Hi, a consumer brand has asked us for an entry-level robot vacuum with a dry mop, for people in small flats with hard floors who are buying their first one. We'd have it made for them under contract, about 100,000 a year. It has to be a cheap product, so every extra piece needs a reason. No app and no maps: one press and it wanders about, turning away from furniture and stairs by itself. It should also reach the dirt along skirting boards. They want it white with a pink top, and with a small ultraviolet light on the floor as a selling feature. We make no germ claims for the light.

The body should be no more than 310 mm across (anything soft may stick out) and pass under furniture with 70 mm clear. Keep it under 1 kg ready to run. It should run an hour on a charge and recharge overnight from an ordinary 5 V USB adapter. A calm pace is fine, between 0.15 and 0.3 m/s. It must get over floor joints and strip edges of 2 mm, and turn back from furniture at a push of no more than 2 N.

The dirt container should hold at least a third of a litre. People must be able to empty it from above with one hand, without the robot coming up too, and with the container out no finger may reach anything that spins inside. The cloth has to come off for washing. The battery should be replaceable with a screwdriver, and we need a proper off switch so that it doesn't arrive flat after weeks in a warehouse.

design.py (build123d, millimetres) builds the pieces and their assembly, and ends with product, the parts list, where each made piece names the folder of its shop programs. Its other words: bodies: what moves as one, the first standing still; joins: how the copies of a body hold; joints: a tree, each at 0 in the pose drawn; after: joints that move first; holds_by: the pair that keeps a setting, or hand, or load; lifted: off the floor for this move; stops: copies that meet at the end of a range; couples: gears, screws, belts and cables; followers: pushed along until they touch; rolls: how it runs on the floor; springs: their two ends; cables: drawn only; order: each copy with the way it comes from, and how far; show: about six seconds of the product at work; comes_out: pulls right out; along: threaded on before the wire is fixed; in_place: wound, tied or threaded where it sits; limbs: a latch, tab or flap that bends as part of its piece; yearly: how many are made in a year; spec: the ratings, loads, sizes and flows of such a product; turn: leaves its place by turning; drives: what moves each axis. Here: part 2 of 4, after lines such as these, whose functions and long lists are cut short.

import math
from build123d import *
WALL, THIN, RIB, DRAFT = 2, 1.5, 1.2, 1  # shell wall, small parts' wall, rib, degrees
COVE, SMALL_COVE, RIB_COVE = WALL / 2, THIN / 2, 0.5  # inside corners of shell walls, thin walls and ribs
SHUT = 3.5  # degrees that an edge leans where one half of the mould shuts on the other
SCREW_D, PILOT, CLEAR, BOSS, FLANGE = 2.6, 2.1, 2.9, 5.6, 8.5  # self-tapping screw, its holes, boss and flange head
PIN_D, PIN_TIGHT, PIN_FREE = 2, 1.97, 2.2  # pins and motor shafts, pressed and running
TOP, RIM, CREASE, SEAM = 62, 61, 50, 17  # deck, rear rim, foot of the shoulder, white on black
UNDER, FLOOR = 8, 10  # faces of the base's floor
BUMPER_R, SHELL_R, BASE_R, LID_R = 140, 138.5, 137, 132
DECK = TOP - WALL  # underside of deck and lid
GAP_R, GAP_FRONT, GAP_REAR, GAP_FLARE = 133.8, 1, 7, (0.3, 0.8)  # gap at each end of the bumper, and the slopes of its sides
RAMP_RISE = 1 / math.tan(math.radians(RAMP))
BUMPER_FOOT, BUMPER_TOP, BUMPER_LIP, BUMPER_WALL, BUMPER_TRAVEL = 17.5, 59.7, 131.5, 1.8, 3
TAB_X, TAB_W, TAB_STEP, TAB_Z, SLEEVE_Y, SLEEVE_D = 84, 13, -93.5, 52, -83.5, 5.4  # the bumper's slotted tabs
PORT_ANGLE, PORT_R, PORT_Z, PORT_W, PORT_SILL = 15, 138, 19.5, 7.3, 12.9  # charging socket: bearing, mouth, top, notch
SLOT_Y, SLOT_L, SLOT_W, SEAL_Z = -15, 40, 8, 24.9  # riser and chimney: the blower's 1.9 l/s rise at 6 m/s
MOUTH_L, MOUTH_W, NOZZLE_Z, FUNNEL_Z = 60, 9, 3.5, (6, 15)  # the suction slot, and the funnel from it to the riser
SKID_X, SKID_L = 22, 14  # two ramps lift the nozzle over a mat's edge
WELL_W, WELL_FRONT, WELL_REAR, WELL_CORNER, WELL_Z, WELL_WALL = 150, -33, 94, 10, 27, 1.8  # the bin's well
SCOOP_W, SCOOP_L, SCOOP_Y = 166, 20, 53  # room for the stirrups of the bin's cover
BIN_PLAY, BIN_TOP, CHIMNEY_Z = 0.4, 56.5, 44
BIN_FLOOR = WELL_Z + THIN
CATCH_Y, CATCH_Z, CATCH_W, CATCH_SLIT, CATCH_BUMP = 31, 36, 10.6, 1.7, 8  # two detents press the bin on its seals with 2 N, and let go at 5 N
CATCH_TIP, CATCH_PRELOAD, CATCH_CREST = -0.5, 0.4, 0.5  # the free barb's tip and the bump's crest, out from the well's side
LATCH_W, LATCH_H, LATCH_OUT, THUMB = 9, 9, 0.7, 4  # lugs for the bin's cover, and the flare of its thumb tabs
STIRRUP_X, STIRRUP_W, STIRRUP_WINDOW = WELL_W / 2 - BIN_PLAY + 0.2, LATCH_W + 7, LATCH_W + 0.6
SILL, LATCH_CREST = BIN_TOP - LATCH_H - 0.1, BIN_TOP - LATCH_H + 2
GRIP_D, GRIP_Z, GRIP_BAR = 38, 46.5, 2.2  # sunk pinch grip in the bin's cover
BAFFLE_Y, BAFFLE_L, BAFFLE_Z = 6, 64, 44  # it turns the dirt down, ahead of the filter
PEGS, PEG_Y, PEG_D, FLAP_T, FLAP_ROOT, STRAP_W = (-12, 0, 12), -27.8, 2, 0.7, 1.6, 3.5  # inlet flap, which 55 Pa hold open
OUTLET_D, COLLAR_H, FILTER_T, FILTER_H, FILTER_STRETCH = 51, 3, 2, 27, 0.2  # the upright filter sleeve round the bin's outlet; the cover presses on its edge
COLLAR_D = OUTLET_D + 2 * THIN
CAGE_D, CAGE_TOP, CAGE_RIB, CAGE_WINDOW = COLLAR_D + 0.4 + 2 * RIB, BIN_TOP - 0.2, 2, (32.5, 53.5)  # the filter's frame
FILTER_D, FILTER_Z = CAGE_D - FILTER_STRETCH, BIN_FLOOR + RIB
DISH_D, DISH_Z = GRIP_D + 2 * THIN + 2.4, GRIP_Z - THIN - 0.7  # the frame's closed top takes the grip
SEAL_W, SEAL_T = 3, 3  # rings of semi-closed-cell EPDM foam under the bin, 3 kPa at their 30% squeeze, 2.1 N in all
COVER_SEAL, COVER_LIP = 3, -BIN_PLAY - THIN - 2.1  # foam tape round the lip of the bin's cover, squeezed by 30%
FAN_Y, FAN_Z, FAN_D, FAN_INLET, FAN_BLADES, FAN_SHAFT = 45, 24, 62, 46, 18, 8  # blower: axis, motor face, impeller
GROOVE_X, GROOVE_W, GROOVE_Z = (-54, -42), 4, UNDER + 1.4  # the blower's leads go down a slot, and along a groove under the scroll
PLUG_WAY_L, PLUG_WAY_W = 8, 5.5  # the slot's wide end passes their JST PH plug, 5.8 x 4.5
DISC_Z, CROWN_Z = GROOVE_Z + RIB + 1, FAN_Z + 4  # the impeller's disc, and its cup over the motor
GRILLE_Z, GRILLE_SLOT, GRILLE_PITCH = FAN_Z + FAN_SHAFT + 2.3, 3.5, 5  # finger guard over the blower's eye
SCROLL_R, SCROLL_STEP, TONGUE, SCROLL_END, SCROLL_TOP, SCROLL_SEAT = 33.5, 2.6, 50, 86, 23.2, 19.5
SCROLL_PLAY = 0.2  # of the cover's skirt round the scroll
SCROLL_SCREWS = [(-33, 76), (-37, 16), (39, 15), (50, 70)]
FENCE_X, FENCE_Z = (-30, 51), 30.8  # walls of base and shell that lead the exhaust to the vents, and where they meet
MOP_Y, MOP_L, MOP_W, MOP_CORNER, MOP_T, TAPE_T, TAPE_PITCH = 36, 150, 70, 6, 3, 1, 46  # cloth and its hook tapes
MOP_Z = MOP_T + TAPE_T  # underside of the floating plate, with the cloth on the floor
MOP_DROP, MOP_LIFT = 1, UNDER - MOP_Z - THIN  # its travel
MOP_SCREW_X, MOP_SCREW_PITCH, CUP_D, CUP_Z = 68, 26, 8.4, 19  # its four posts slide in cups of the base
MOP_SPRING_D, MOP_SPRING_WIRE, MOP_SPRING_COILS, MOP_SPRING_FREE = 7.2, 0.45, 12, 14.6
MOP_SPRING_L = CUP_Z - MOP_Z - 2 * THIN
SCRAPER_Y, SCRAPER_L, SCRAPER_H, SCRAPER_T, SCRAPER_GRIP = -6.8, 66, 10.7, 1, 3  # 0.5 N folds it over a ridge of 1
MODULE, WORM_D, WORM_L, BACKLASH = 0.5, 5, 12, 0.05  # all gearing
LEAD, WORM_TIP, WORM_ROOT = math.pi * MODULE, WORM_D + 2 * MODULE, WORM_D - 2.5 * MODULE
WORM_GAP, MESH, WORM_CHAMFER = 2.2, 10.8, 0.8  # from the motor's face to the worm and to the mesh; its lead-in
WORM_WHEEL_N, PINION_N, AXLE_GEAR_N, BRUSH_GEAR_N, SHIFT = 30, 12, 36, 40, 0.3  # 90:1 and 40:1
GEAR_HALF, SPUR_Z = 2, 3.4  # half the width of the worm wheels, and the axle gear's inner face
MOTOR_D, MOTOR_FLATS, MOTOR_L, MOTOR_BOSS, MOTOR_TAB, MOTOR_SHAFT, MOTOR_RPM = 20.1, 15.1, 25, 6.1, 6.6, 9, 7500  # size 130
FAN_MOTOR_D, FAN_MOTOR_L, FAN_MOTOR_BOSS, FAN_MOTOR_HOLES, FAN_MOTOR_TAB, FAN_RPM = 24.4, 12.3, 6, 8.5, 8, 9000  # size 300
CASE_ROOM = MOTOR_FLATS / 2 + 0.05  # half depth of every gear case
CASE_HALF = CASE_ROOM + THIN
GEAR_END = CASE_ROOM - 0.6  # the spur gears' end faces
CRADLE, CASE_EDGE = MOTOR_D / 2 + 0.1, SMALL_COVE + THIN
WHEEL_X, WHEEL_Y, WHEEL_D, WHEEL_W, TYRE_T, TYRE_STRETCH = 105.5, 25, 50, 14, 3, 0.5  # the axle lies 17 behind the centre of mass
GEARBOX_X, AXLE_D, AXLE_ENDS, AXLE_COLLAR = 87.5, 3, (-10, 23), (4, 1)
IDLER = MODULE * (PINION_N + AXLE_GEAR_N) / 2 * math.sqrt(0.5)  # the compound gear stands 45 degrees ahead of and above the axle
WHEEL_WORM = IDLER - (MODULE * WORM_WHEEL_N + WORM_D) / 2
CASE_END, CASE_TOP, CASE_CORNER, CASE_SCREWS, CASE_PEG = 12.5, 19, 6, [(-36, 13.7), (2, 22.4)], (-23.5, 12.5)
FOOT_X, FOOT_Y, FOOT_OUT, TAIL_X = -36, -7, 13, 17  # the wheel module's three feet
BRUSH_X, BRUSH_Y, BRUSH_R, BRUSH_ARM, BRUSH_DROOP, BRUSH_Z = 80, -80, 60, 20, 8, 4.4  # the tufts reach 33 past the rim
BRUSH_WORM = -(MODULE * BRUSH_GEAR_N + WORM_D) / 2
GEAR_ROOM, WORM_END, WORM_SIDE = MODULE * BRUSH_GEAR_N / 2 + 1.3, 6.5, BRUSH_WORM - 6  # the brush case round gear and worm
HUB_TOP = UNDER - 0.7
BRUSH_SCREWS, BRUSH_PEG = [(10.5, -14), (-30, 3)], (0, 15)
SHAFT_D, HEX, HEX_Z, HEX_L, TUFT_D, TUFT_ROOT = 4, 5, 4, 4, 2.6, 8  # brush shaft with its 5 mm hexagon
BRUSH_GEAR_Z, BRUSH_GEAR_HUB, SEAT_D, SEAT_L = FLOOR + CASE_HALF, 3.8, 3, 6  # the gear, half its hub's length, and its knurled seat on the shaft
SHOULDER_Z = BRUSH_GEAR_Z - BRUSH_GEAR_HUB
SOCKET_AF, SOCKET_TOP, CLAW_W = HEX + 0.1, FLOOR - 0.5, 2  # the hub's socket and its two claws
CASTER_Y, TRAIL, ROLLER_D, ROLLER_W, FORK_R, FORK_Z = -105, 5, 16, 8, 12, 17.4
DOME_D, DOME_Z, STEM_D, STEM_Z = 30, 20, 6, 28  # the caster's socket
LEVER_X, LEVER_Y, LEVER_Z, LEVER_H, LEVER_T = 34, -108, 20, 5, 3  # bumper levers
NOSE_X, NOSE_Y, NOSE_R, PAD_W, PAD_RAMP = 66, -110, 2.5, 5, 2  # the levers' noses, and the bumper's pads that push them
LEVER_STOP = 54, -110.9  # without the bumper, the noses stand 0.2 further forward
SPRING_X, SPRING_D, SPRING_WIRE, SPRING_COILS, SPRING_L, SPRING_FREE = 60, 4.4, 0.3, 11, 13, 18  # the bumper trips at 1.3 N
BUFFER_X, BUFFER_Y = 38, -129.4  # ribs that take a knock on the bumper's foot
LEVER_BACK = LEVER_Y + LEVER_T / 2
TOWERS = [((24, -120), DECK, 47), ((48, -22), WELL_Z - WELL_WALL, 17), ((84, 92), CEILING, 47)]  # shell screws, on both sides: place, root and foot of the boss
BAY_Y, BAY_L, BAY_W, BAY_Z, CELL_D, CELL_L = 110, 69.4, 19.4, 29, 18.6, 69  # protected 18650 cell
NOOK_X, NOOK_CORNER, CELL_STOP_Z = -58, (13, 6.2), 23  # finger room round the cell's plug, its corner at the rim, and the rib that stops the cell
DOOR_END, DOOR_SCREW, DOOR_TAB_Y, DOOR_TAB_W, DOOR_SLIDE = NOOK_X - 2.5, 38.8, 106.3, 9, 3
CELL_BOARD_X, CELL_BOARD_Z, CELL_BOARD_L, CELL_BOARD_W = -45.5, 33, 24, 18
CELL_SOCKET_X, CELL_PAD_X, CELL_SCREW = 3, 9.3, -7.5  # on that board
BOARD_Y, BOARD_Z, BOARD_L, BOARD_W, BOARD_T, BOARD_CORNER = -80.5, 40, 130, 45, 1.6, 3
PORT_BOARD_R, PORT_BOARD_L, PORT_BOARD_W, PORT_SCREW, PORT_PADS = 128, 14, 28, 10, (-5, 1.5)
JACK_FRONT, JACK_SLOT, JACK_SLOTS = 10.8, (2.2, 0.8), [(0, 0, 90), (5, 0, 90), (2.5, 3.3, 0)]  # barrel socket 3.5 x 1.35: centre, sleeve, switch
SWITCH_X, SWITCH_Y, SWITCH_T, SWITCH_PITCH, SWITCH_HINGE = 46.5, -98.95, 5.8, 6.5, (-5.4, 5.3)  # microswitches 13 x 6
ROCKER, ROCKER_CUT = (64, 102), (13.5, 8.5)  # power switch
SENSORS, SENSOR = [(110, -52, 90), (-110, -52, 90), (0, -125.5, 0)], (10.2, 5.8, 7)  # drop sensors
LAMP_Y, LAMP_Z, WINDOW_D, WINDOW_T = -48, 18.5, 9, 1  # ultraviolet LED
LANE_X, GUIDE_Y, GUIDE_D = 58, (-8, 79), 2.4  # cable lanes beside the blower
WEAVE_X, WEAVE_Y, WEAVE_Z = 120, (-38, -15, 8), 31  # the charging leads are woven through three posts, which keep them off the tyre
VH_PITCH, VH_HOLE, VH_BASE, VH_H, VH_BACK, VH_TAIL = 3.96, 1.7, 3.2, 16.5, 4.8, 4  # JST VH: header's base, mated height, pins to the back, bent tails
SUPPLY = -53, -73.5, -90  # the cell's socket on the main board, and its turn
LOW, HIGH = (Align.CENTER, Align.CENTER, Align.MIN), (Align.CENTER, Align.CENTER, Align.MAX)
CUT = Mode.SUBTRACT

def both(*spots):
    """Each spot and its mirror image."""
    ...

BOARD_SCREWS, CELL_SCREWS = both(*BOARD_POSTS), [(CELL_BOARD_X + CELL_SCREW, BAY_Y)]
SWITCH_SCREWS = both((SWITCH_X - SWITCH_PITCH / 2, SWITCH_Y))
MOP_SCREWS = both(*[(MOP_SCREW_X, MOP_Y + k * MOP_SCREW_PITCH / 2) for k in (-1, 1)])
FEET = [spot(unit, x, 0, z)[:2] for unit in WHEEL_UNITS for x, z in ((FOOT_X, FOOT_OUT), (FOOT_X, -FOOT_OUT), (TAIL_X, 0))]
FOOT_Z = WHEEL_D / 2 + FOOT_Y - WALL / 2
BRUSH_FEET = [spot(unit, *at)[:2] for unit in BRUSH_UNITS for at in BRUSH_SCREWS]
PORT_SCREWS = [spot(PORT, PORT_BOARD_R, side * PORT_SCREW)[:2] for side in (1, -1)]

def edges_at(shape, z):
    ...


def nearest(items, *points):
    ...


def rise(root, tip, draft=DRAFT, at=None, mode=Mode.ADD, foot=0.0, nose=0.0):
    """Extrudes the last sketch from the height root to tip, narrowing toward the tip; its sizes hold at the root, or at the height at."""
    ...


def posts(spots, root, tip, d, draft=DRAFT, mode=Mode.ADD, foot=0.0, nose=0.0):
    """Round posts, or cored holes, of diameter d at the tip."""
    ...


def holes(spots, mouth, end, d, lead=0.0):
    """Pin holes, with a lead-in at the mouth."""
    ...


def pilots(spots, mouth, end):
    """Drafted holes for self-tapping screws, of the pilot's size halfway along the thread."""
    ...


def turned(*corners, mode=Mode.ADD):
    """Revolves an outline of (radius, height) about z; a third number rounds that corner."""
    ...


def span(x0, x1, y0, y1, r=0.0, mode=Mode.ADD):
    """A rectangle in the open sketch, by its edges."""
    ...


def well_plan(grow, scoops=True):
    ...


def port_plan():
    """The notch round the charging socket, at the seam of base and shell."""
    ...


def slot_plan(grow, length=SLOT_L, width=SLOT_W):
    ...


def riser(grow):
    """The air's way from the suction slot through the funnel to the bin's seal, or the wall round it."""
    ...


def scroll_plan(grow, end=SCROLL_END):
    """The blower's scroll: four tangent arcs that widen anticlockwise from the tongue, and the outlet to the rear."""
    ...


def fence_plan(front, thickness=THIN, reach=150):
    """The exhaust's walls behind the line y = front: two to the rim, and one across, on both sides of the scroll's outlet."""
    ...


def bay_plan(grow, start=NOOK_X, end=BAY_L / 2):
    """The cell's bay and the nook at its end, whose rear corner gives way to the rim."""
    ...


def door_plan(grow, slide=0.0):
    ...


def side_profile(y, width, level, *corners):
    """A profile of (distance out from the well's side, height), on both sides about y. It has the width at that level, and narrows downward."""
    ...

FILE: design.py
def make_base():
    pedestal, seat = LEVER_Z - SWITCH_T / 2, LEVER_Z - LEVER_H / 2
    with BuildPart() as room:
        turned((0, FLOOR), (BASE_R - 7.7, FLOOR, 2), (BASE_R - WALL - 0.15, FLOOR + 4, 2), (BASE_R - WALL, SEAM), (0, SEAM))
        with BuildSketch():  # backing behind the gaps
            for side in (1, -1):
                span(side * (GAP_R - WALL), side * 145, GAP_FRONT - WALL - 0.5, GAP_REAR + WALL + 1.5)
                span(side * BUFFER_X - THIN / 2, side * BUFFER_X + THIN / 2, -145, BUFFER_Y + 9)  # feet of the buffers
            add(fence_plan(SCROLL_END + 0.3))  # and of the exhaust's walls
        rise(UNDER, SEAM, at=SEAM, mode=CUT)
    with BuildPart() as skids:
        nose = SLOT_Y - MOUTH_W / 2 - WALL
        with BuildSketch():
            with Locations(*both((SKID_X, nose))):
                Rectangle(THIN, 4 * SKID_L)
        rise(UNDER, NOZZLE_Z, foot=RIB_COVE)
        with BuildSketch(Plane.YZ):
            Polygon((nose - SKID_L, UNDER), (nose, NOZZLE_Z), (nose + 1, NOZZLE_Z), (nose + 1, UNDER), align=None)
        extrude(amount=150, both=True, mode=Mode.INTERSECT)
    with BuildPart() as base:
        turned((0, UNDER), (BASE_R - 7, UNDER, 3), (BASE_R - 0.15, UNDER + 5, 2), (BASE_R, SEAM), (0, SEAM))
        add(room.part, mode=CUT)
        with BuildSketch():  # the gaps run through the rim
            for side in (1, -1):
                Polygon((side * GAP_R, GAP_FRONT), (side * (GAP_R + 6), GAP_FRONT + 6 * GAP_FLARE[0]), (side * (GAP_R + 6), GAP_REAR + 6 * GAP_FLARE[1]), (side * GAP_R, GAP_REAR), align=None)
        rise(UNDER, SEAM, at=SEAM, mode=CUT)
        with BuildSketch():  # buffers behind the bumper
            for side in (1, -1):
                span(side * BUFFER_X - THIN / 2, side * BUFFER_X + THIN / 2, BUFFER_Y, BUFFER_Y + 9)
        rise(SEAM, BUMPER_FOOT + 4)
        with BuildSketch():  # lip that centres the shell
            Circle(SHELL_R - WALL - 0.25)
            Circle(BASE_R - WALL, mode=CUT)
            span(-150, 150, -150, 56, mode=CUT)
        rise(SEAM, SEAM + 2.5, 0)
        with BuildSketch():  # notch under the charging socket
            add(port_plan())
        rise(SEAM, PORT_SILL, SHUT, mode=CUT)

        add(riser(WALL))  # nozzle, riser and the scraper's slot
        fillet(nearest(edges_at(base.part, FLOOR), (0, SLOT_Y, FLOOR)), COVE)
        with BuildSketch():
            add(slot_plan(WALL + 0.2, MOUTH_L, MOUTH_W))
        rise(UNDER, NOZZLE_Z, foot=SMALL_COVE)
        add(skids.part)
        with BuildSketch():
            with Locations((0, SCRAPER_Y)):
                RectangleRounded(SCRAPER_L + 3, SCRAPER_T + 3, 1)
        rise(FLOOR, UNDER + SCRAPER_GRIP + THIN, 0, foot=RIB_COVE)
        with BuildSketch():
            with Locations((0, SCRAPER_Y)):
                Rectangle(SCRAPER_L, SCRAPER_T)
        rise(UNDER, UNDER + SCRAPER_GRIP, 0, mode=CUT)
        add(riser(0), mode=CUT)

        with BuildSketch():  # scroll and motor tower
            add(scroll_plan(THIN, SCROLL_END + 1))
            add(scroll_plan(0, SCROLL_END + 2), mode=CUT)
        rise(FLOOR, SCROLL_TOP, 0.6, at=SCROLL_SEAT, foot=SMALL_COVE)
        with BuildSketch():  # roof of the leads' groove
            span(GROOVE_X[1], 0, FAN_Y - GROOVE_W / 2 - THIN, FAN_Y + GROOVE_W / 2 + THIN)
        rise(FLOOR, GROOVE_Z + RIB, 0)
        posts([(0, FAN_Y)], FLOOR, FAN_Z + THIN, FAN_MOTOR_D + 3.4, foot=SMALL_COVE, nose=SMALL_COVE + THIN)
        posts([(0, FAN_Y)], UNDER, FAN_Z, FAN_MOTOR_D + 0.3, mode=CUT, nose=SMALL_COVE)
        with BuildSketch():
            span(GROOVE_X[1], 0, FAN_Y - GROOVE_W / 2, FAN_Y + GROOVE_W / 2)
        rise(UNDER, GROOVE_Z, 0, mode=CUT)
        holes([(0, FAN_Y)], FAN_Z, FAN_Z + THIN, FAN_MOTOR_BOSS + 0.1)
        holes(both((FAN_MOTOR_HOLES, FAN_Y)), FAN_Z, FAN_Z + THIN, 2.3)

        posts([(0, CASTER_Y)], FLOOR, DOME_Z + 1.8, DOME_D + 3.6, foot=COVE, nose=COVE + 1.8)  # caster socket
        posts([(0, CASTER_Y)], DOME_Z + 1.8, STEM_Z, STEM_D + 3.6, foot=COVE)
        with BuildSketch():  # lips round the wheels, pockets for the drop sensors
            for side in (1, -1):
                span(side * (WHEEL_X - WHEEL_W / 2 - 1.2), side * (WHEEL_X + WHEEL_W / 2 + 3), WHEEL_Y - 25, WHEEL_Y + 25, 2)
        rise(FLOOR, FLOOR + 3, 0)
        with BuildSketch():
            with Locations(*[Location((x, y), turn) for x, y, turn in SENSORS]):
                RectangleRounded(SENSOR[0] + 3, SENSOR[1] + 3, 1)
        rise(FLOOR, FLOOR + 3, 0, foot=SMALL_COVE)
        with BuildSketch():
            with Locations(*[Location((x, y), turn) for x, y, turn in SENSORS]):
                Rectangle(SENSOR[0] + 0.2, SENSOR[1] + 0.2)
        rise(FLOOR + 3, FLOOR, 0, mode=CUT)
        with BuildSketch():
            for side in (1, -1):
                span(side * (WHEEL_X - WHEEL_W / 2 - 1.3), side * (WHEEL_X + WHEEL_W / 2 + 1.5), WHEEL_Y - 23.5, WHEEL_Y + 23.5, 1)
        rise(FLOOR + 3, UNDER, at=UNDER, mode=CUT)
        with BuildSketch():  # openings: sensors, power switch, brush hubs, blower leads
            with Locations(*[Location((x, y), turn) for x, y, turn in SENSORS]):
                RectangleRounded(SENSOR[0] - 1.4, SENSOR[1] - 1.4, 1)
            with Locations(ROCKER):
                Rectangle(ROCKER_CUT[0] + 0.2, ROCKER_CUT[1])
            with Locations(*both((BRUSH_X, BRUSH_Y))):
                Circle(6)
            span(*GROOVE_X, FAN_Y - GROOVE_W / 2, FAN_Y + GROOVE_W / 2)
            span(GROOVE_X[0], GROOVE_X[0] + PLUG_WAY_L, FAN_Y - PLUG_WAY_W / 2, FAN_Y + PLUG_WAY_W / 2)
        rise(UNDER, FLOOR, 0, mode=CUT)

        posts([(0, CASTER_Y)], UNDER, DOME_Z, DOME_D, mode=CUT, nose=COVE)  # the caster's room and bore
        posts([(0, CASTER_Y)], DOME_Z, STEM_Z, STEM_D + 0.25, 0.55, CUT)
        posts([(0, LAMP_Y)], FLOOR, LAMP_Z, 8.4, foot=SMALL_COVE)  # lamp socket and the recess for its window
        holes([(0, LAMP_Y)], LAMP_Z, UNDER, 5.15, 0.1)
        holes([(0, LAMP_Y)], UNDER, UNDER + WINDOW_T, WINDOW_D + 0.3)

        with BuildSketch():  # battery bay
            add(door_plan(2.3, DOOR_SLIDE))
        rise(FLOOR, FLOOR + 1.8, 0, foot=SMALL_COVE)
        with BuildSketch():
            add(bay_plan(1.8))
        rise(FLOOR + 1.8, BAY_Z + 1.8, at=BAY_Z, foot=SMALL_COVE, nose=SMALL_COVE + 1.8)
        with BuildSketch():  # the roots of the exhaust's walls
            add(fence_plan(SCROLL_END + 0.3, reach=BASE_R - 6))
        rise(FLOOR, FLOOR + 1, at=SEAM, foot=SMALL_COVE)
        for front, tip in ((SCROLL_END + 0.3, SEAL_Z), (WELL_REAR + WELL_WALL + 0.4, FENCE_Z)):
            with BuildSketch():  # the exhaust's walls, under the well and behind it
                add(fence_plan(front, reach=SHELL_R - WALL - 0.4))
            rise(SEAM, tip)
        with BuildSketch():
            add(door_plan(0.3, DOOR_SLIDE))
        rise(UNDER, FLOOR, 0, mode=CUT)
        with BuildSketch():
            add(bay_plan(0))
        rise(FLOOR, BAY_Z, at=BAY_Z, mode=CUT, nose=SMALL_COVE)
        with BuildSketch():  # the rib that stops the cell
            span(-BAY_L / 2 - THIN, -BAY_L / 2, BAY_Y - BAY_W / 2 - 1, BAY_Y + BAY_W / 2 + 1)
        rise(BAY_Z, CELL_STOP_Z)
        socket = CELL_BOARD_X + CELL_SOCKET_X
        with BuildSketch():  # rails for the cell board, and between them the window for its socket
            for side in (1, -1):
                span(socket - 5, socket + 5, BAY_Y + side * 7.2, BAY_Y + side * (7.2 + THIN))
        rise(BAY_Z + 1.8, CELL_BOARD_Z, 0)
        with BuildSketch():
            span(socket - VH_BACK - 0.4, socket + 4.8, BAY_Y - 6.3, BAY_Y + 6.3, 0.5)
        rise(BAY_Z, BAY_Z + 1.8, 0, mode=CUT)
        posts(CELL_SCREWS, BAY_Z + 1.8, CELL_BOARD_Z, BOSS)
        posts(CELL_SCREWS, BAY_Z, CELL_BOARD_Z - 8.5, BOSS - 0.1)
        pilots(CELL_SCREWS, CELL_BOARD_Z, CELL_BOARD_Z - 7.2)
        with BuildSketch():  # window for the door's tab
            span(DOOR_END - 4, NOOK_X + 2, DOOR_TAB_Y - DOOR_TAB_W / 2 - 0.3, DOOR_TAB_Y + DOOR_TAB_W / 2 + 0.3)
        rise(FLOOR - 0.2, FLOOR + 1.8, 0, mode=CUT)

        for place, _, top in TOWERS:  # towers for the shell's screws
            posts(both(place), FLOOR, top + 1, 9.4, 0.75, foot=COVE)
            posts(both(place), UNDER, top - WALL, 6, 0.75, CUT, nose=RIB_COVE)
            posts(both(place), top + 1, top, BOSS + 0.3, 20, CUT)
            holes(both(place), top - WALL, top, CLEAR)
        posts(BOARD_SCREWS, FLOOR, BOARD_Z, BOSS + 0.2, foot=COVE)  # the main board's posts, cored from below
        posts(BOARD_SCREWS, UNDER, BOARD_Z - 10.5, 3, 0.75, CUT)
        pilots(BOARD_SCREWS, BOARD_Z, BOARD_Z - 9)
        posts(both((LEVER_X, LEVER_Y)), FLOOR, seat, 7.6, foot=SMALL_COVE)  # the levers' shoulders
        for spots, tip, d in ((FEET, FOOT_Z, BOSS), (BRUSH_FEET, FLOOR + CASE_HALF - WALL, BOSS), (SCROLL_SCREWS, SCROLL_SEAT, BOSS),
                              (PORT_SCREWS, PORT_Z, BOSS), (both((LEVER_X, LEVER_Y)), seat + LEVER_H + 0.3, SLEEVE_D)):
            posts(spots, FLOOR, tip, d, 0.6, foot=SMALL_COVE)  # screw bosses
            pilots(spots, tip, FLOOR - 0.3)
        posts(MOP_SCREWS, FLOOR, CUP_Z, CUP_D + 2 * THIN, foot=SMALL_COVE, nose=1.2)  # cups for the mop's posts and springs
        posts(MOP_SCREWS, UNDER, CUP_Z - THIN, CUP_D, mode=CUT, nose=RIB_COVE)
        holes(MOP_SCREWS, CUP_Z - THIN, CUP_Z, SLEEVE_D + 0.6)
        posts([(DOOR_SCREW, BAY_Y)], FLOOR, FLOOR + 8.5, BOSS)  # boss for the door's screw
        pilots([(DOOR_SCREW, BAY_Y)], FLOOR, FLOOR + 7)

        pegs = both((SWITCH_X + SWITCH_PITCH / 2, SWITCH_Y))
        posts(SWITCH_SCREWS, FLOOR, pedestal, 4.2, 0.6, foot=RIB_COVE)  # a boss and a peg for each microswitch
        holes(SWITCH_SCREWS, pedestal, FLOOR, 1.6, 0.2)
        with BuildSketch():
            with Locations(*pegs):
                Rectangle(2.2, 6)
        rise(FLOOR, pedestal, 0.6, at=pedestal, foot=RIB_COVE)
        posts(pegs, pedestal, pedestal + 3, PIN_D, 0)
        end = LEVER_BACK + SPRING_L
        with BuildSketch():  # cradles for the springs
            for side in (1, -1):
                span(side * SPRING_X - 3.9, side * SPRING_X + 3.9, end - 5, end + THIN)
                span(side * SPRING_X - 2.4, side * SPRING_X + 2.4, end - 6, end, mode=CUT)
        rise(FLOOR, LEVER_Z + 3, 0.6, at=LEVER_Z, foot=RIB_COVE)
        with BuildSketch():
            for side in (1, -1):
                span(side * SPRING_X - 0.7, side * SPRING_X + 0.7, end - 5, end + 0.5)
        rise(FLOOR, LEVER_Z - SPRING_D / 2 - 0.05, 0.6)
        guides = both(*[(LANE_X + k * 6, y) for k in (-1, 1) for y in GUIDE_Y])
        posts(guides + both(LEVER_STOP), FLOOR, LEVER_Z + 2, GUIDE_D, foot=SMALL_COVE)  # cable guides and lever stops
        posts([(WEAVE_X, y) for y in WEAVE_Y], FLOOR, WEAVE_Z, GUIDE_D, foot=SMALL_COVE)  # guides for the charging leads
    return base.part


def make_battery_door():
    with BuildPart() as door:
        with BuildSketch():
            add(door_plan(0))
            with Locations((DOOR_SCREW, BAY_Y)):
                Circle(CLEAR / 2, mode=CUT)
        rise(FLOOR, UNDER, 0)
        with BuildSketch():
            span(DOOR_END - DOOR_SLIDE + 0.2, DOOR_END + 3, DOOR_TAB_Y - DOOR_TAB_W / 2, DOOR_TAB_Y + DOOR_TAB_W / 2)
        rise(FLOOR, FLOOR + 1.4, 0)
        with BuildSketch():  # grip
            with Locations((24, BAY_Y)):
                with GridLocations(3, 0, 4, 1):
                    SlotOverall(12, 1.4, rotation=90)
        rise(UNDER, UNDER + 0.4, 0, mode=CUT)
    return door.part


def make_mop_plate():  # it floats on four sprung posts, which flange screws keep in their cups
    top, tip = MOP_Z + THIN, CUP_Z + MOP_DROP
    with BuildPart() as plate:
        with BuildSketch():
            with Locations((0, MOP_Y)):
                RectangleRounded(MOP_L, MOP_W, MOP_CORNER)
        rise(top, MOP_T + 0.2, 0)
        chamfer(plate.faces().sort_by(Axis.Z)[0].edges(), 1.2)  # it rides over what lies on the floor
        with BuildSketch():  # recesses for the tapes, between a rim and a rib
            with Locations((0, MOP_Y)):
                RectangleRounded(MOP_L - 6, MOP_W - 6, MOP_CORNER - 3)
                Rectangle(MOP_L, THIN, mode=CUT)
        rise(MOP_T, MOP_Z, 0, mode=CUT)
        posts(MOP_SCREWS, top, tip - 0.5, SLEEVE_D, 0.6)
        posts(MOP_SCREWS, tip - 0.5, tip, SLEEVE_D - 1, 45)
        pilots(MOP_SCREWS, tip, top - 0.3)
    return plate.part


def make_mop_cloth():
    with BuildPart() as cloth:
        with BuildSketch():
            RectangleRounded(MOP_L, MOP_W, MOP_CORNER)
        extrude(amount=MOP_T)
    return cloth.part


def make_scraper():
    with BuildPart() as scraper:
        with BuildSketch():
            RectangleRounded(SCRAPER_L, SCRAPER_H, 0.5)
        extrude(amount=SCRAPER_T)
    return scraper.part


def make_lamp_window():
    with BuildPart() as window:
        Cylinder(WINDOW_D / 2, WINDOW_T, align=LOW)
    return window.part


# ---- Air way
def make_bin():
    with BuildPart() as tub:
        with BuildSketch():
            add(well_plan(-BIN_PLAY, False))
        rise(BIN_TOP, WELL_Z, nose=SMALL_COVE + THIN)
        wall, crest, ledge = [(-BIN_PLAY - 1, BIN_TOP), (-BIN_PLAY, BIN_TOP)], LATCH_OUT - BIN_PLAY, BIN_TOP - LATCH_H
        add(side_profile(SCOOP_Y, LATCH_W, SILL, *wall, (crest, LATCH_CREST), (crest, ledge), (-BIN_PLAY - 1, ledge)))  # lugs for the cover
        add(side_profile(CATCH_Y, CATCH_BUMP, CATCH_Z, *wall, (-0.2, bump_z(-0.2)), (CATCH_CREST, bump_z(CATCH_CREST)),  # bumps for the well's detents, each at the foot of a rail
                         (CATCH_CREST, CATCH_Z - 1.6), (-1, CATCH_Z - 5.5), (-BIN_PLAY - 1, CATCH_Z - 5.5)))
        with BuildSketch():
            add(well_plan(-BIN_PLAY - THIN, False))
        rise(BIN_TOP, BIN_FLOOR, mode=CUT)
        with BuildSketch():  # lead-in for the cover's seal
            add(well_plan(-BIN_PLAY - THIN + 0.5, False))
        rise(BIN_TOP, BIN_TOP - 1, 30, mode=CUT)
        with BuildSketch():  # chimney over the riser, with ribs and pegs for the flap
            add(slot_plan(THIN))
            for x in PEGS:
                span(x - 1.1, x + 1.1, WELL_FRONT + BIN_PLAY + 1.1, SLOT_Y)
        rise(BIN_FLOOR, CHIMNEY_Z, 0.6, at=CHIMNEY_Z - 10)
        upright = [(x + k * 1.1, y, CHIMNEY_Z - 8) for x in PEGS for k in (-1, 1) for y in (WELL_FRONT + BIN_PLAY + THIN, SLOT_Y - SLOT_W / 2 - THIN)]
        fillet(nearest(tub.edges(), *upright), COVE)
        fillet(edges_at(tub.part, BIN_FLOOR), SMALL_COVE)
        with BuildSketch():
            add(slot_plan(0))
        rise(WELL_Z, CHIMNEY_Z, 0.6, at=CHIMNEY_Z, mode=CUT)
        posts([(x, PEG_Y) for x in PEGS], CHIMNEY_Z, CHIMNEY_Z + 3, PEG_D, 0)
        posts([(0, FAN_Y)], BIN_FLOOR, BIN_FLOOR + COLLAR_H, COLLAR_D, 0, foot=SMALL_COVE)  # collar for the filter
        posts([(0, FAN_Y)], WELL_Z, BIN_FLOOR + COLLAR_H, OUTLET_D, mode=CUT)
    return tub.part


def bump_z(out):
    """The height of the bump's holding face, which keeps the barb bent out by its preload."""
    return CATCH_Z - (out - CATCH_TIP - CATCH_PRELOAD) * RAMP_RISE


THUMB_FACE = (STIRRUP_X - WELL_W / 2 + RIB, SILL), (STIRRUP_X - WELL_W / 2 + THIN + THUMB, SILL - 5.5)  # the outer face of each thumb tab


def stirrup_windows():
    """The windows that take the bin's lugs, and the room over the thumb tabs; they widen to the top, so that the mould needs no slides."""
    inner, (tip, foot), lean = STIRRUP_X - WELL_W / 2 - 0.1, THUMB_FACE[1], math.tan(math.radians(SHUT))
    return side_profile(SCOOP_Y, STIRRUP_WINDOW, SILL, (inner, SILL), *THUMB_FACE, (tip + (DECK - foot) * lean, DECK), (inner - (DECK - SILL) * lean, DECK))


def make_bin_cover():
    x, top = STIRRUP_X, BIN_TOP + THIN
    with BuildPart() as cover:
        with BuildSketch():
            add(well_plan(-BIN_PLAY, False))
            span(-x - THIN, x + THIN, SCOOP_Y - STIRRUP_W / 2, SCOOP_Y + STIRRUP_W / 2)
        rise(BIN_TOP, top, 0)
        with BuildSketch():  # lip that carries the seal
            add(well_plan(COVER_LIP, False))
            add(well_plan(COVER_LIP - RIB, False), mode=CUT)
        rise(BIN_TOP, BIN_TOP - COVER_SEAL, 0, foot=RIB_COVE)
        with BuildSketch():  # blades that keep the flap on its pegs
            with Locations(*both((PEGS[-1] / 2, PEG_Y + 0.4))):
                Rectangle(RIB + 0.2, 2.6)
        rise(BIN_TOP, CHIMNEY_Z + FLAP_ROOT + 0.3, 0.6)
        with BuildSketch():  # baffle
            with Locations((0, BAFFLE_Y)):
                Rectangle(BAFFLE_L, RIB + 0.1)
        rise(BIN_TOP, BAFFLE_Z, 0.6, foot=SMALL_COVE)
        posts([(0, FAN_Y)], BIN_TOP, GRIP_Z - THIN, GRIP_D + 2 * THIN - 0.4, foot=SMALL_COVE, nose=SMALL_COVE + THIN)  # grip: a bar across a pocket
        with BuildSketch() as pockets:
            with Locations((0, FAN_Y)):
                Circle(GRIP_D / 2)
                Rectangle(GRIP_BAR, GRIP_D + 2, mode=CUT)
            fillet(pockets.vertices().filter_by_position(Axis.X, -GRIP_BAR, GRIP_BAR), COVE + 0.2)
        rise(top, GRIP_Z, mode=CUT, nose=SMALL_COVE)
        with BuildSketch():  # stirrups that snap over the lugs
            for side in (1, -1):
                span(side * x, side * (x + THIN), SCOOP_Y - STIRRUP_W / 2, SCOOP_Y + STIRRUP_W / 2)
        rise(BIN_TOP, SILL - 3, 0.6)
        add(stirrup_windows(), mode=CUT)
        (root, _), (tip, foot) = THUMB_FACE  # a thumb under each flared tab lifts its stirrup off the lug
        add(side_profile(SCOOP_Y, STIRRUP_WINDOW, SILL, *THUMB_FACE, (tip - 1.8, foot), (root - 0.9, SILL - 1), (root - 0.9, SILL)))
    return cover.part


def make_cover_seal():  # bought tape
    with BuildPart() as seal:
        with BuildSketch():
            for grow, mode in ((COVER_LIP + COVER_SEAL, Mode.ADD), (COVER_LIP, CUT)):
                RectangleRounded(WELL_W + 2 * grow, WELL_REAR - WELL_FRONT + 2 * grow, WELL_CORNER + grow, mode=mode)
        extrude(amount=COVER_SEAL)
    return seal.part


def make_flap():  # stretched over its pegs
    with BuildPart() as flap:
        with BuildSketch():
            add(slot_plan(WALL))
            for x in (PEGS[0], PEGS[-1]):  # two straps are its hinge
                span(x - STRAP_W / 2, x + STRAP_W / 2, PEG_Y, SLOT_Y)
        rise(CHIMNEY_Z, CHIMNEY_Z + FLAP_T, 0)
        with BuildSketch():
            span(PEGS[0] - 4, PEGS[-1] + 4, PEG_Y - 2.2, PEG_Y + 2.2, 1)
        rise(CHIMNEY_Z, CHIMNEY_Z + FLAP_ROOT, 0)
        holes([(x, PEG_Y) for x in PEGS], CHIMNEY_Z, CHIMNEY_Z + FLAP_ROOT, PEG_D - 0.4)
    return flap.part


CAGE_BORE = [(CAGE_D / 2 - RIB, BIN_FLOOR + COLLAR_H), (CAGE_D / 2 - RIB - 0.25, CAGE_TOP - RIB)]  # the foot slips over the bin's collar; cover and suction press it flat on the bin's floor, which shuts the gap


def make_filter_frame():  # a cage of eight ribs with a closed top, shut in between the bin's floor and cover
    r, dish, bore = CAGE_D / 2, DISH_D / 2, CAGE_BORE[0][0]
    with BuildPart() as frame:
        turned((bore, BIN_FLOOR + 0.6), (bore + 0.6, BIN_FLOOR), (r + FILTER_T, BIN_FLOOR), (r + FILTER_T, FILTER_Z - 0.1), (r, FILTER_Z), (r, CAGE_TOP - 0.6), (r - 0.6, CAGE_TOP),
               (dish, CAGE_TOP), (dish - 0.2, DISH_Z), (0, DISH_Z), (0, DISH_Z - RIB), (dish + RIB - 0.2, DISH_Z - RIB), (dish + RIB, CAGE_TOP - RIB), *CAGE_BORE[::-1])
        with BuildPart(mode=Mode.PRIVATE) as windows:
            with BuildSketch():
                Circle(r + 1)
                Circle(bore - 1, mode=CUT)
                Rectangle(CAGE_RIB, 2 * r + 4, mode=CUT)
                with GridLocations(0, r * math.sqrt(0.5), 1, 3):  # the ribs' flanks lie so that the mould's two slides draw
                    Rectangle(2 * r + 4, CAGE_RIB, mode=CUT)
            rise(*CAGE_WINDOW, 0)
        add(windows.part, mode=CUT)
    return frame.part


def make_filter():  # a strip of fleece welded into a sleeve, stretched over the frame
    with BuildPart() as fleece:
        Cylinder(FILTER_D / 2 + FILTER_T, FILTER_H, align=LOW)
        Cylinder(FILTER_D / 2, FILTER_H, align=LOW, mode=CUT)
    return fleece.part


def make_inlet_seal():
    with BuildPart() as seal:
        with BuildSketch():
            SlotOverall(SLOT_L + 2 * SEAL_W, SLOT_W + 2 * SEAL_W)
            SlotOverall(SLOT_L, SLOT_W, mode=CUT)
        extrude(amount=SEAL_T)
    return seal.part


def make_outlet_seal():
    with BuildPart() as seal:
        with BuildSketch():
            Circle(OUTLET_D / 2 + SEAL_W)
            Circle(OUTLET_D / 2, mode=CUT)
        extrude(amount=SEAL_T)
    return seal.part


def make_scroll_cover():
    with BuildPart() as cover:
        with BuildSketch():
            add(scroll_plan(2 * THIN + 0.25))
        rise(SCROLL_SEAT, SEAL_Z)
        with BuildSketch():  # ears
            for x, y in SCROLL_SCREWS:
                inward = (Vector(0, max(y, FAN_Y) if x > 45 else FAN_Y) - Vector(x, y)).normalized()
                with Locations(Location(Vector(x, y) + inward * 4, math.degrees(math.atan2(inward.Y, inward.X)))):
                    SlotCenterToCenter(8, 7)
        rise(SCROLL_SEAT, SCROLL_SEAT + 1.7, 0)
        with BuildSketch():
            add(scroll_plan(SCROLL_PLAY + THIN, SCROLL_END + 5))
        rise(SCROLL_SEAT, SCROLL_TOP, SHUT, at=SCROLL_TOP, mode=CUT)
        holes(SCROLL_SCREWS, SCROLL_SEAT, SEAL_Z, CLEAR)
        posts([(0, FAN_Y)], SEAL_Z, GRILLE_Z + WALL, FAN_INLET + 2.5, 0.6, foot=SMALL_COVE, nose=THIN)  # the eye, and the grille over it
        posts([(0, FAN_Y)], SCROLL_TOP, GRILLE_Z, FAN_INLET, 0.6, CUT, nose=SMALL_COVE)
        with BuildSketch():
            with Locations((0, FAN_Y)):
                with GridLocations(GRILLE_PITCH, 0, 8, 1):
                    Rectangle(GRILLE_SLOT, FAN_INLET)
                Circle(FAN_INLET / 2 - 0.8, mode=Mode.INTERSECT)
                Rectangle(FAN_INLET, 3, mode=CUT)
        rise(GRILLE_Z, GRILLE_Z + WALL, 0, mode=CUT)
    return cover.part


def make_impeller():  # its blind hub is pressed over the shaft's knurl until it bottoms
    r, disc, cup, crown, t = FAN_D / 2, DISC_Z, FAN_MOTOR_D / 2 + 3, CROWN_Z, 1.3
    hub, end = 3, FAN_Z + FAN_SHAFT
    with BuildPart() as impeller:
        turned((cup + 0.3, disc), (r, disc), (r, disc + t), (cup + t + 0.3, disc + t, 1.5), (cup + t, crown + t, 2.2), (hub, crown + t), (hub - 0.1, end + t), (0, end + t),
               (0, end), (PIN_TIGHT / 2, end), (PIN_TIGHT / 2, FAN_Z + 2.3), (1.3, FAN_Z + 2), (hub, FAN_Z + 2), (hub, crown), (cup, crown, 0.9))
        with BuildSketch(mode=Mode.PRIVATE) as blade:  # swept back for anticlockwise running
            with BuildLine():
                ThreePointArc(*[Vector(radius, 0).rotate(Axis.Z, -lag) for radius, lag in ((21, 0), (26, 10), (r - 0.8, 21))])
                offset(amount=0.65)
            make_face()
        with BuildSketch():
            with PolarLocations(0, FAN_BLADES):
                add(blade.sketch)
        rise(disc + t, SCROLL_TOP - 0.8, 0.9)
    return impeller.part


# ---- Drives
def teeth(n, shift=0.0):
    """Involute outline, 20 degrees, with a tooth on +x."""
    pitch = MODULE * n / 2
    base, root, tip = pitch * math.cos(math.radians(20)), pitch - MODULE * (1.25 - shift), pitch + MODULE * (1 + shift)
    involute = lambda r: math.tan(a := math.acos(min(base / r, 1))) - a
    half = lambda r: (LEAD / 2 + 2 * shift * MODULE * math.tan(math.radians(20)) - BACKLASH) / (2 * pitch) + involute(pitch) - involute(r)
    low = max(base, root)
    at = lambda r, side, k=0: Vector(r, 0).rotate(Axis.Z, 360 * k / n + side * math.degrees(half(r)))
    with BuildLine() as tooth:
        for side in (-1, 1):
            ThreePointArc(at(low, side), at((low + tip) / 2, side), at(tip, side))
            if low > root:
                Line(at(root, side), at(low, side))
        Line(at(tip, -1), at(tip, 1))
        Line(at(root, 1), at(root, -1, 1))
    with BuildSketch() as outline:
        make_face([edge.rotate(Axis.Z, 360 * k / n) for k in range(n) for edge in tooth.edges()])
    return outline.sketch


def make_worm():  # stock, single start, right-handed, with a blind bore
    tip, root = WORM_TIP / 2, WORM_ROOT / 2
    half = lambda r: (LEAD / 2 + BACKLASH) / 2 + (r - WORM_D / 2) * math.tan(math.radians(20))
    with BuildPart() as groove:
        with BuildLine():
            Helix(LEAD, LEAD, WORM_D / 2)
        with BuildSketch(Plane.XZ):
            Polygon((root, -half(root)), (tip + 0.2, -half(tip + 0.2)), (tip + 0.2, half(tip + 0.2)), (root, half(root)), align=None)
        sweep(is_frenet=True)
    with BuildPart() as worm:
        bore = PIN_D / 2
        turned((bore + 0.2, 0), (tip - WORM_CHAMFER, 0), (tip, WORM_CHAMFER), (tip, WORM_L), (0, WORM_L), (0, MOTOR_SHAFT - WORM_GAP), (bore, MOTOR_SHAFT - WORM_GAP), (bore, 0.2))
        for k in range(-6, 4):
            add(groove.part.moved(Pos(0, 0, MESH - WORM_GAP + k * LEAD)), mode=CUT)
    return worm.part


def make_compound_gear():
    with BuildPart() as gear:
        with BuildSketch():
            add(teeth(WORM_WHEEL_N), rotation=-90)
        rise(-GEAR_HALF, GEAR_HALF, 0)
        with BuildSketch():
            Circle(5.4)
            Circle(3.5, mode=CUT)
        rise(-GEAR_HALF, 0, 0, mode=CUT)
        with BuildSketch():
            add(teeth(PINION_N, SHIFT), rotation=-45)
        rise(GEAR_HALF, GEAR_END, 0)
        holes([(0, 0)], -GEAR_HALF, CASE_ROOM, PIN_D + 0.12, 0.3)
    return gear.part


def make_axle_gear():
    with BuildPart() as gear:
        with BuildSketch():
            add(teeth(AXLE_GEAR_N, -SHIFT), rotation=135 + 180 / AXLE_GEAR_N)
        rise(SPUR_Z, GEAR_END, 0)
        with BuildSketch():
            Circle(6.4)
            Circle(3.8, mode=CUT)
        rise(GEAR_END, SPUR_Z + WALL, 0, mode=CUT)
        posts([(0, 0)], SPUR_Z, -GEAR_END, 6, 0.6)
        for side in (1, -1):  # the axle's collar seats at one end or the other, as the module is left or right
            seat = side * (GEAR_END - AXLE_COLLAR[1])
            holes([(0, 0)], side * GEAR_END, seat, AXLE_COLLAR[0] + 0.2)
            holes([(0, 0)], seat, 0, AXLE_D - 0.08, 0.2)
    return gear.part


def make_brush_gear():
    with BuildPart() as gear:
        with BuildSketch():
            add(teeth(BRUSH_GEAR_N), rotation=-90)
        rise(-GEAR_HALF, GEAR_HALF, 0)
        with BuildSketch():
            Circle(7.6)
        rise(GEAR_HALF, 0.9, 0, mode=CUT)
        with BuildSketch():
            Circle(7.6)
        rise(-GEAR_HALF, -0.9, 0, mode=CUT)
        Cylinder(3.4, 2 * BRUSH_GEAR_HUB)
        posts([(0, 0)], BRUSH_GEAR_HUB, CASE_HALF - 0.5, SHAFT_D - 0.1, 0)  # its own stub is the upper journal
        chamfer(gear.faces().sort_by(Axis.Z)[-1].edges(), 0.4)
        holes([(0, 0)], -BRUSH_GEAR_HUB, SEAT_L - BRUSH_GEAR_HUB + 0.3, SEAT_D - 0.08, 0.2)
    return gear.part


def motor_cradle(side, face, y):
    """Cuts the motor's pocket into a case half: its flats lie on the floors, its bosses in the two end walls."""
    back = face - MOTOR_L - 0.2
    for front, radius in ((face + 0.05, SMALL_COVE), (back + 1.5, 0.4)):  # the corners are tighter round the motor's square end cap
        with BuildSketch() as pocket:
            span(back, front, y - CRADLE, y + CRADLE, radius + 0.1)
        add(pocket.sketch)
        rise(0, side * CASE_ROOM, 0.55, at=side * CASE_ROOM, mode=CUT, nose=radius)
    with Locations((face - MOTOR_L / 2, y)):
        Cylinder(MOTOR_BOSS / 2 + 0.05, MOTOR_L + 5, rotation=(0, 90, 0), mode=CUT)
    with Locations(*[(face - MOTOR_L - 1, y + k * MOTOR_TAB) for k in (-1, 1)]):  # ways for its terminals
        Box(3, 3, 4, mode=CUT)

def wheel_case(side):
    face = -IDLER - MESH
    with BuildPart() as case:
        with BuildSketch() as plan:
            span(face - MOTOR_L - 0.2 - THIN, 0, WHEEL_WORM - CRADLE - THIN, WHEEL_WORM + CRADLE + THIN, CASE_EDGE + 0.25)
            span(face, CASE_END, WHEEL_WORM - CRADLE - THIN, CASE_TOP, CASE_CORNER)
            fillet(nearest(plan.vertices(), (face, WHEEL_WORM + CRADLE + THIN)), SMALL_COVE)
        rise(0, side * CASE_HALF, 0.55, nose=CASE_EDGE)
        with BuildSketch():  # lugs that join the halves
            for x, y in CASE_SCREWS + [CASE_PEG]:
                with Locations((x, y - 2)):
                    SlotCenterToCenter(4, BOSS + 0.4, rotation=90)
        rise(0, side * WALL, 0)
        if side < 0:
            posts(CASE_SCREWS, -WALL, -CASE_HALF + 1, BOSS - 0.3)
        with BuildSketch():
            span(face + THIN, CASE_END - THIN, WHEEL_WORM - CRADLE, CASE_TOP - THIN, CASE_CORNER - THIN)
        rise(0, side * CASE_ROOM, 0.55, mode=CUT, nose=SMALL_COVE)
        motor_cradle(side, face, WHEEL_WORM)
        for at, inner, end, d in (((0, 0), side * (GEAR_END + 0.2), CASE_HALF + 1.2, AXLE_D + 0.15),  # the pin's bore is blind, so that the halves keep it
                                  ((-IDLER, IDLER), GEAR_END + 0.2 if side > 0 else -GEAR_HALF - 0.2, CASE_HALF, PIN_D + 0.05)):
            posts([at], side * CASE_ROOM, inner, 5.4, foot=SMALL_COVE if abs(inner) < GEAR_END else 0)
            posts([at], side * CASE_HALF, side * (CASE_HALF + 1.2), 6.4)
            holes([at], inner, side * end, d, 0.2)
        with BuildSketch():  # feet: a forked one at the side, and half of the one at the tail
            with Locations((FOOT_X, FOOT_Y)):
                Rectangle(8, WALL)
        rise(side * CASE_HALF, side * (FOOT_OUT + 3), 0.55, at=side * FOOT_OUT, foot=SMALL_COVE)
        with BuildSketch():
            span(CASE_END - 0.5, TAIL_X + 4, FOOT_Y - WALL / 2, FOOT_Y + WALL / 2)
        rise(0, side * 3, 0)
        with BuildSketch(Plane.XZ.offset(-FOOT_Y)):
            with Locations((FOOT_X, side * (FOOT_OUT + 3))):
                SlotCenterToCenter(6, CLEAR, rotation=90)
            with Locations((TAIL_X, 0)):
                Circle(CLEAR / 2)
        extrude(amount=WALL, both=True, mode=CUT)
        if side > 0:
            holes(CASE_SCREWS, 0, WALL, CLEAR)
            holes([CASE_PEG], 0, WALL, PEG_D + 0.15, 0.3)
        else:
            holes(CASE_SCREWS, 0, -CASE_HALF, PILOT, 0.3)
            posts([CASE_PEG], 0, WALL - 0.2, PEG_D, 0)
    return case.part


def make_wheel_case():
    return wheel_case(-1)


def make_wheel_case_cover():
    return wheel_case(1)


def brush_case(side):
    with BuildPart() as case:
        with BuildSketch() as plan:
            Circle(GEAR_ROOM + THIN)
            span(-MESH - MOTOR_L - 0.2 - THIN, -MESH + THIN, BRUSH_WORM - CRADLE - THIN, BRUSH_WORM + CRADLE + THIN, CASE_EDGE + 0.25)
            span(-MESH - 2, WORM_END, WORM_SIDE, 0, CASE_EDGE + 0.25)
            fillet(nearest(plan.vertices(), (THIN - MESH, WORM_SIDE), (WORM_END, -GEAR_ROOM), (-GEAR_ROOM - THIN, BRUSH_WORM + CRADLE + THIN)), SMALL_COVE)
        rise(0, side * CASE_HALF, 0.55, nose=CASE_EDGE)
        with BuildSketch():  # lugs for the two screws and the peg
            for (x, y), turn in zip(BRUSH_SCREWS + [BRUSH_PEG], (180, -90, -90)):
                with Locations(Location((x, y), turn) * Pos(2, 0)):
                    SlotCenterToCenter(4, BOSS + 0.4)
        rise(0, side * WALL, 0)
        with BuildSketch():
            Circle(GEAR_ROOM)
            span(-MESH + THIN, WORM_END - THIN, WORM_SIDE + THIN, 0, COVE)
            span(-MESH - 3, 0, BRUSH_WORM + 5.5, BRUSH_WORM + CRADLE - 0.3, COVE)
        rise(0, side * CASE_ROOM, 0.55, mode=CUT, nose=SMALL_COVE)
        motor_cradle(side, -MESH, BRUSH_WORM)
        posts([(0, 0)], side * CASE_ROOM, side * (BRUSH_GEAR_HUB + 0.2), SHAFT_D + 3.2, foot=SMALL_COVE)
        holes([(0, 0)], side * CASE_HALF, 0, SHAFT_D + 0.15, 0.3)
        holes(BRUSH_SCREWS, 0, side * WALL, CLEAR)
        if side > 0:
            holes([BRUSH_PEG], 0, WALL, PEG_D + 0.15, 0.3)
        else:
            posts([BRUSH_PEG], 0, WALL - 0.2, PEG_D, 0)
    return case.part


def make_brush_case():
    return brush_case(-1)


def make_brush_case_cover():
    return brush_case(1)


def make_axle():  # its knurls under gear and wheel are drawn plain
    with BuildPart() as axle:
        with Locations((0, 0, AXLE_ENDS[0])):
            Cylinder(AXLE_D / 2, AXLE_ENDS[1] - AXLE_ENDS[0], align=LOW)
        chamfer(axle.edges().filter_by(GeomType.CIRCLE), 0.3)
        posts([(0, 0)], GEAR_END - AXLE_COLLAR[1], GEAR_END, AXLE_COLLAR[0], 0)
    return axle.part


def make_brush_shaft():  # its knurl under the gear is drawn plain
    with BuildPart() as shaft:
        with BuildSketch():
            RegularPolygon(HEX / 2, 6, major_radius=False)
        rise(HEX_Z, HEX_Z + HEX_L, 0)
        turned((0, HEX_Z), (HEX / 2 - 0.2, HEX_Z), (HEX / 2 + 0.5, HEX_Z + 0.7), (HEX / 2 + 0.5, HEX_Z + HEX_L), (0, HEX_Z + HEX_L), mode=Mode.INTERSECT)
        posts([(0, 0)], HEX_Z + HEX_L, SHOULDER_Z, SHAFT_D, 0)
        posts([(0, 0)], SHOULDER_Z, SHOULDER_Z + SEAT_L, SEAT_D, 0)
        chamfer(shaft.faces().sort_by(Axis.Z)[-1].edges(), 0.4)
    return shaft.part


def make_wheel():
    r, half = WHEEL_D / 2 - TYRE_T, WHEEL_W / 2
    with BuildPart() as wheel:
        hub, rim, spokes = 3.5, r - 1.65, half - 1.5
        upper = [(hub - 0.05, half), (hub, spokes), (rim, spokes), (rim + 0.05, half), (r - 0.1, half), (r, 1.5), (r + 0.5, 1)]  # a bead round the middle keeps the tyre on
        turned((0, half), *upper, *[(x, -z) for x, z in upper[::-1]], (0, -half))
        for side in (1, -1):
            with BuildSketch() as pockets:  # between six spokes, down to the web
                Circle(rim)
                Circle(hub, mode=CUT)
                for k in range(3):
                    Rectangle(2 * r, RIB - 0.1, rotation=60 * k, mode=CUT)
                fillet(pockets.vertices(), COVE)
            rise(side * spokes, side * 0.8, mode=CUT, nose=SMALL_COVE)
        holes([(0, 0)], -half, AXLE_ENDS[1] - WHEEL_X + GEARBOX_X, AXLE_D - 0.03, 0.4)  # it bottoms on the axle's end
    return wheel.part


def make_tyre():  # at its free size, stretched by fitting
    r, half, lugs = WHEEL_D / 2 - TYRE_T - TYRE_STRETCH, WHEEL_W / 2, 24
    with BuildPart() as tyre:
        upper = [(r + 0.5, 1), (r, 1.5), (r - 0.1, half), (WHEEL_D / 2 - 0.2, half, 0.8)]
        turned(*upper, (WHEEL_D / 2, 0), *[(c[0], -c[1], *c[2:]) for c in upper[::-1]])
        for side in (1, -1):
            with BuildSketch():  # staggered tread
                with PolarLocations(WHEEL_D / 2, lugs, side * 90 / lugs):
                    Rectangle(2.4, 2.4)
            rise(side * half, side * 0.8, mode=CUT)
    return tyre.part


TUFTS = [Rot(0, 0, 120 * k) * Pos(BRUSH_ARM, 0, BRUSH_Z) * Rot(0, 90 + BRUSH_DROOP, 0) for k in range(3)]


def claw_room():
    """The slice of the hub in which the claws and the window under them lie; it narrows to the top."""
    with BuildPart() as room:
        with BuildSketch():
            Rectangle(CLAW_W, 10)
        rise(HEX_Z - THIN, SOCKET_TOP, SHUT, at=HEX_Z + HEX_L)
    return room.part


def claw_window(top):
    with BuildPart() as window:
        add(claw_room())
        with BuildSketch():
            Rectangle(10, SOCKET_AF)
        rise(HEX_Z - THIN, top, 0, mode=Mode.INTERSECT)
    return window.part


def brush_hub_blank():
    foot, top, neck = HEX_Z - THIN, HUB_TOP, HEX_Z + HEX_L
    flat, barb = SOCKET_AF / 2, SHAFT_D / 2 + 0.1
    with BuildPart() as claws:
        add(claw_room())
        with BuildSketch(Plane.YZ):
            Polygon((flat, HEX_Z), (flat + 1.05, HEX_Z), (flat + 0.95, SOCKET_TOP), (flat + 0.2, SOCKET_TOP), (barb, neck + 0.7), (barb, neck + 0.45), (flat, neck + 0.1), align=None)
            mirror(about=Plane.YZ)
        extrude(amount=CLAW_W, both=True, mode=Mode.INTERSECT)
    with BuildPart() as hub:
        turned((0, foot), (11, foot, 1.5), (12, top), (10.6, top), (9.8, HEX_Z), (4.7, HEX_Z), (4.6, SOCKET_TOP), (0, SOCKET_TOP))
        with BuildSketch():
            with PolarLocations((BRUSH_ARM + 10.7) / 2, 3):
                Rectangle(BRUSH_ARM - 10.7, 4.3)
        rise(top, foot)
        with BuildSketch():  # a rib from the middle to each arm
            with PolarLocations(7.5, 3):
                Rectangle(6.6, THIN)
        rise(HEX_Z, top)
        with BuildSketch():  # socket for the 5 mm hexagon
            RegularPolygon(flat, 6, major_radius=False)
        rise(HEX_Z + 3, HEX_Z, 0, mode=CUT)
        with BuildSketch():
            RegularPolygon(flat, 6, major_radius=False)
        rise(SOCKET_TOP, HEX_Z + 3, 8, at=HEX_Z + 3, mode=CUT)
        with BuildSketch():  # two flats give way to claws that snap over the hexagon's shoulder
            Rectangle(CLAW_W + 2, 10)
        rise(SOCKET_TOP, HEX_Z, 0.6, at=HEX_Z, mode=CUT)
        add(claws.part)
        add(claw_window(HEX_Z), mode=CUT)  # so that the mould needs no slides
    return hub.part


def make_brush_hub():
    with BuildPart() as hub:
        add(brush_hub_blank())
        with Locations(*TUFTS):
            Cylinder(TUFT_D / 2, 2 * TUFT_ROOT, mode=CUT)
    return hub.part


def make_caster_fork():  # its stem and thrust collar are greased, so that it swivels
    plate = FORK_Z
    with BuildPart() as fork:
        turned((0, plate), (FORK_R, plate), (FORK_R, plate + 1.8), (4.8, plate + 1.8), (4.6, DOME_Z), (STEM_D / 2 + 0.05, DOME_Z), (STEM_D / 2 - 0.05, STEM_Z + 0.3), (0, STEM_Z + 0.3))
        holes([(0, 0)], STEM_Z + 0.3, plate + 1.8, PILOT, 0.3)
        with BuildPart(mode=Mode.PRIVATE) as cheeks:
            with BuildSketch():
                with Locations(*both((ROLLER_W / 2 + 1.4, 2))):
                    Rectangle(2.2, 16)
            rise(plate, 3, 0.6)
            with BuildSketch(Plane.YZ):
                with BuildLine():
                    CenterArc((TRAIL, ROLLER_D / 2), 3.2, 0, 360)
                    Line((-5, plate), (9, plate))
                make_hull()
            extrude(amount=10, both=True, mode=Mode.INTERSECT)
        add(cheeks.part)
        with Locations((0, TRAIL, ROLLER_D / 2)):
            Cylinder(PIN_TIGHT / 2, 20, rotation=(0, 90, 0), mode=CUT)
    return fork.part


def make_caster_roller():
    r, half = ROLLER_D / 2, ROLLER_W / 2
    with BuildPart() as roller:
        upper = [(PIN_FREE / 2, half), (2.7, half), (2.8, 1), (r - 2.4, 1), (r - 2.3, half - 0.3), (r - 0.5, half - 0.3, 1)]
        turned(*upper, (r, 0), *[(c[0], -c[1], *c[2:]) for c in upper[::-1]])
    return roller.part


def make_bumper_lever():  # the same on both sides, turned over
    with BuildPart() as lever:
        with BuildSketch():
            Circle(SLEEVE_D / 2 + 1.7)
            span(0, NOSE_X - LEVER_X, -LEVER_T / 2, LEVER_T / 2)
            with Locations((NOSE_X - LEVER_X, NOSE_Y - LEVER_Y)):
                Circle(NOSE_R)
                Circle(0.9, mode=CUT)
            Circle(SLEEVE_D / 2 + 0.17, mode=CUT)
        extrude(amount=LEVER_H / 2, both=True)
        with Locations(Location((SPRING_X - LEVER_X, LEVER_T / 2), (-90, 0, 0))):  # peg for the spring
            Cone(1.75, 1.3, 4, align=LOW)
    return lever.part


def spring(d, wire, length):
    with BuildPart() as coil:
        Cylinder(d / 2, length, align=LOW)
        Cylinder(d / 2 - wire, length, align=LOW, mode=CUT)
    return coil.part


def make_bumper_spring():
    return spring(SPRING_D, SPRING_WIRE, SPRING_L)


def make_mop_spring():
    return spring(MOP_SPRING_D, MOP_SPRING_WIRE, MOP_SPRING_L)


# ---- Boards
def make_main_board():
    with BuildPart() as board:
        with BuildSketch():
            RectangleRounded(BOARD_L, BOARD_W, BOARD_CORNER)
            with Locations(*[(x, y - BOARD_Y) for x, y in BOARD_SCREWS]):
                Circle(CLEAR / 2, mode=CUT)
            with Locations((SUPPLY[0], SUPPLY[1] - BOARD_Y)):
                with GridLocations(0, VH_PITCH, 1, 3):
                    Circle(VH_HOLE / 2, mode=CUT)
        extrude(amount=BOARD_T)
    return board.part


JACK_X = PORT_R - JACK_FRONT - PORT_BOARD_R


def make_charge_board():
    with BuildPart() as board:
        with BuildSketch():
            RectangleRounded(PORT_BOARD_L, PORT_BOARD_W, BOARD_CORNER)
            with Locations((0, PORT_SCREW), (0, -PORT_SCREW)):
                Circle(CLEAR / 2, mode=CUT)
            with Locations(*[Location((JACK_X + x, y), turn) for x, y, turn in JACK_SLOTS]):
                SlotOverall(*JACK_SLOT, mode=CUT)
        extrude(amount=BOARD_T)
    return board.part


def make_cell_board():
    with BuildPart() as board:
        with BuildSketch():
            RectangleRounded(CELL_BOARD_L, CELL_BOARD_W, BOARD_CORNER)
            with Locations((CELL_SCREW, 0)):
                Circle(CLEAR / 2, mode=CUT)
            with Locations((CELL_SOCKET_X, 0)):
                with GridLocations(0, VH_PITCH, 1, 3):
                    Circle(VH_HOLE / 2, mode=CUT)
        extrude(amount=BOARD_T)
    return board.part


def make_screw(length, d=SCREW_D, head=4.9, high=2.15, flange=0.0, point=2.0):
    with BuildPart() as screw:
        turned((0, -length), (0.25 if point > 1 else d / 2 - point, -length), (d / 2, point - length), (d / 2, 0), (head / 2, 0), (head / 2, high, high * 0.45), (0, high))
        if flange:
            Cylinder(flange / 2, 0.7, align=LOW)
        with BuildSketch():  # cross recess
            Rectangle(head * 0.55, 0.6)
            Rectangle(0.6, head * 0.55)
        rise(high, high * 0.4, 0, mode=CUT)
    return screw.part


def knurl(start, end):
    """The raised ridges of a straight knurl on a 2 mm pin."""
    with BuildSketch() as ridges:
        with PolarLocations(PIN_D / 2 - 0.02, 8):
            Rectangle(0.1, 0.2)
    add(ridges.sketch)
    rise(start, end, 0)


def make_pin(length, knurled=0.0):
    with BuildPart() as pin:
        Cylinder(PIN_D / 2, length, align=LOW)
        chamfer(pin.edges().filter_by(GeomType.CIRCLE), 0.2)
        if knurled:
            knurl(length - knurled, length - 0.3)
    return pin.part


def make_motor(d, flats, length, boss, boss_h, tab, tab_l, threads=()):
    """A brushed motor's can: the face on z = 0, the terminals behind."""
    with BuildPart() as motor:
        with BuildSketch():
            Circle(d / 2)
            Rectangle(d + 1, flats or d + 1, mode=Mode.INTERSECT)
        extrude(amount=-length)
        fillet(motor.faces().sort_by(Axis.Z)[-1].edges(), 0.9)
        Cylinder(boss / 2, boss_h, align=LOW)
        holes([(0, 0)], boss_h, -3, PIN_D + 0.04)
        with Locations((0, 0, -length)):
            Cylinder(boss / 2, tab_l / 2, align=HIGH)
            with Locations(*both((tab, 0))):
                Box(0.4, 2, tab_l, align=HIGH)
        if threads:
            holes(threads, 0, -3, 2)
    return motor.part


def make_motor_shaft(length, knurled, raised):
    with BuildPart() as shaft:
        posts([(0, 0)], -2.9, length, PIN_D, 0)
        posts([(0, 0)], knurled, length - 1, PIN_D + raised, 0)  # the knurl, drawn as a plain band
        chamfer(shaft.edges().group_by(Axis.Z)[-1], 0.2)
    return shaft.part


def make_blower_shaft():
    with BuildPart() as shaft:
        posts([(0, 0)], -2.9, FAN_SHAFT, PIN_D, 0)
        chamfer(shaft.edges().group_by(Axis.Z)[-1], 0.2)
        knurl(3, FAN_SHAFT - 1)
    return shaft.part


def make_tuft():
    length = BRUSH_R - BRUSH_ARM
    bend = length * math.sin(math.radians(BRUSH_DROOP)) - BRUSH_Z + 1.1
    with BuildPart() as tuft:
        with BuildSketch(Plane.XY.offset(0.5)):
            RectangleRounded(1.9, 2, 0.8)
        with BuildSketch(Plane((-bend, 0, length))):  # the floor bends the bristles up and fans them out
            RectangleRounded(2, 8, 0.8)
        loft(ruled=True)
        posts([(0, 0)], -TUFT_ROOT, 0.5, TUFT_D + 0.1, 0)
    return tuft.part


def make_tape():
    with BuildPart() as tape:
        Box(120, 16, TAPE_T, align=LOW)
    return tape.part


def make_cell():
    with BuildPart() as cell:
        Cylinder(CELL_D / 2, CELL_L)
        fillet(cell.edges().filter_by(GeomType.CIRCLE), 1)
    return cell.part
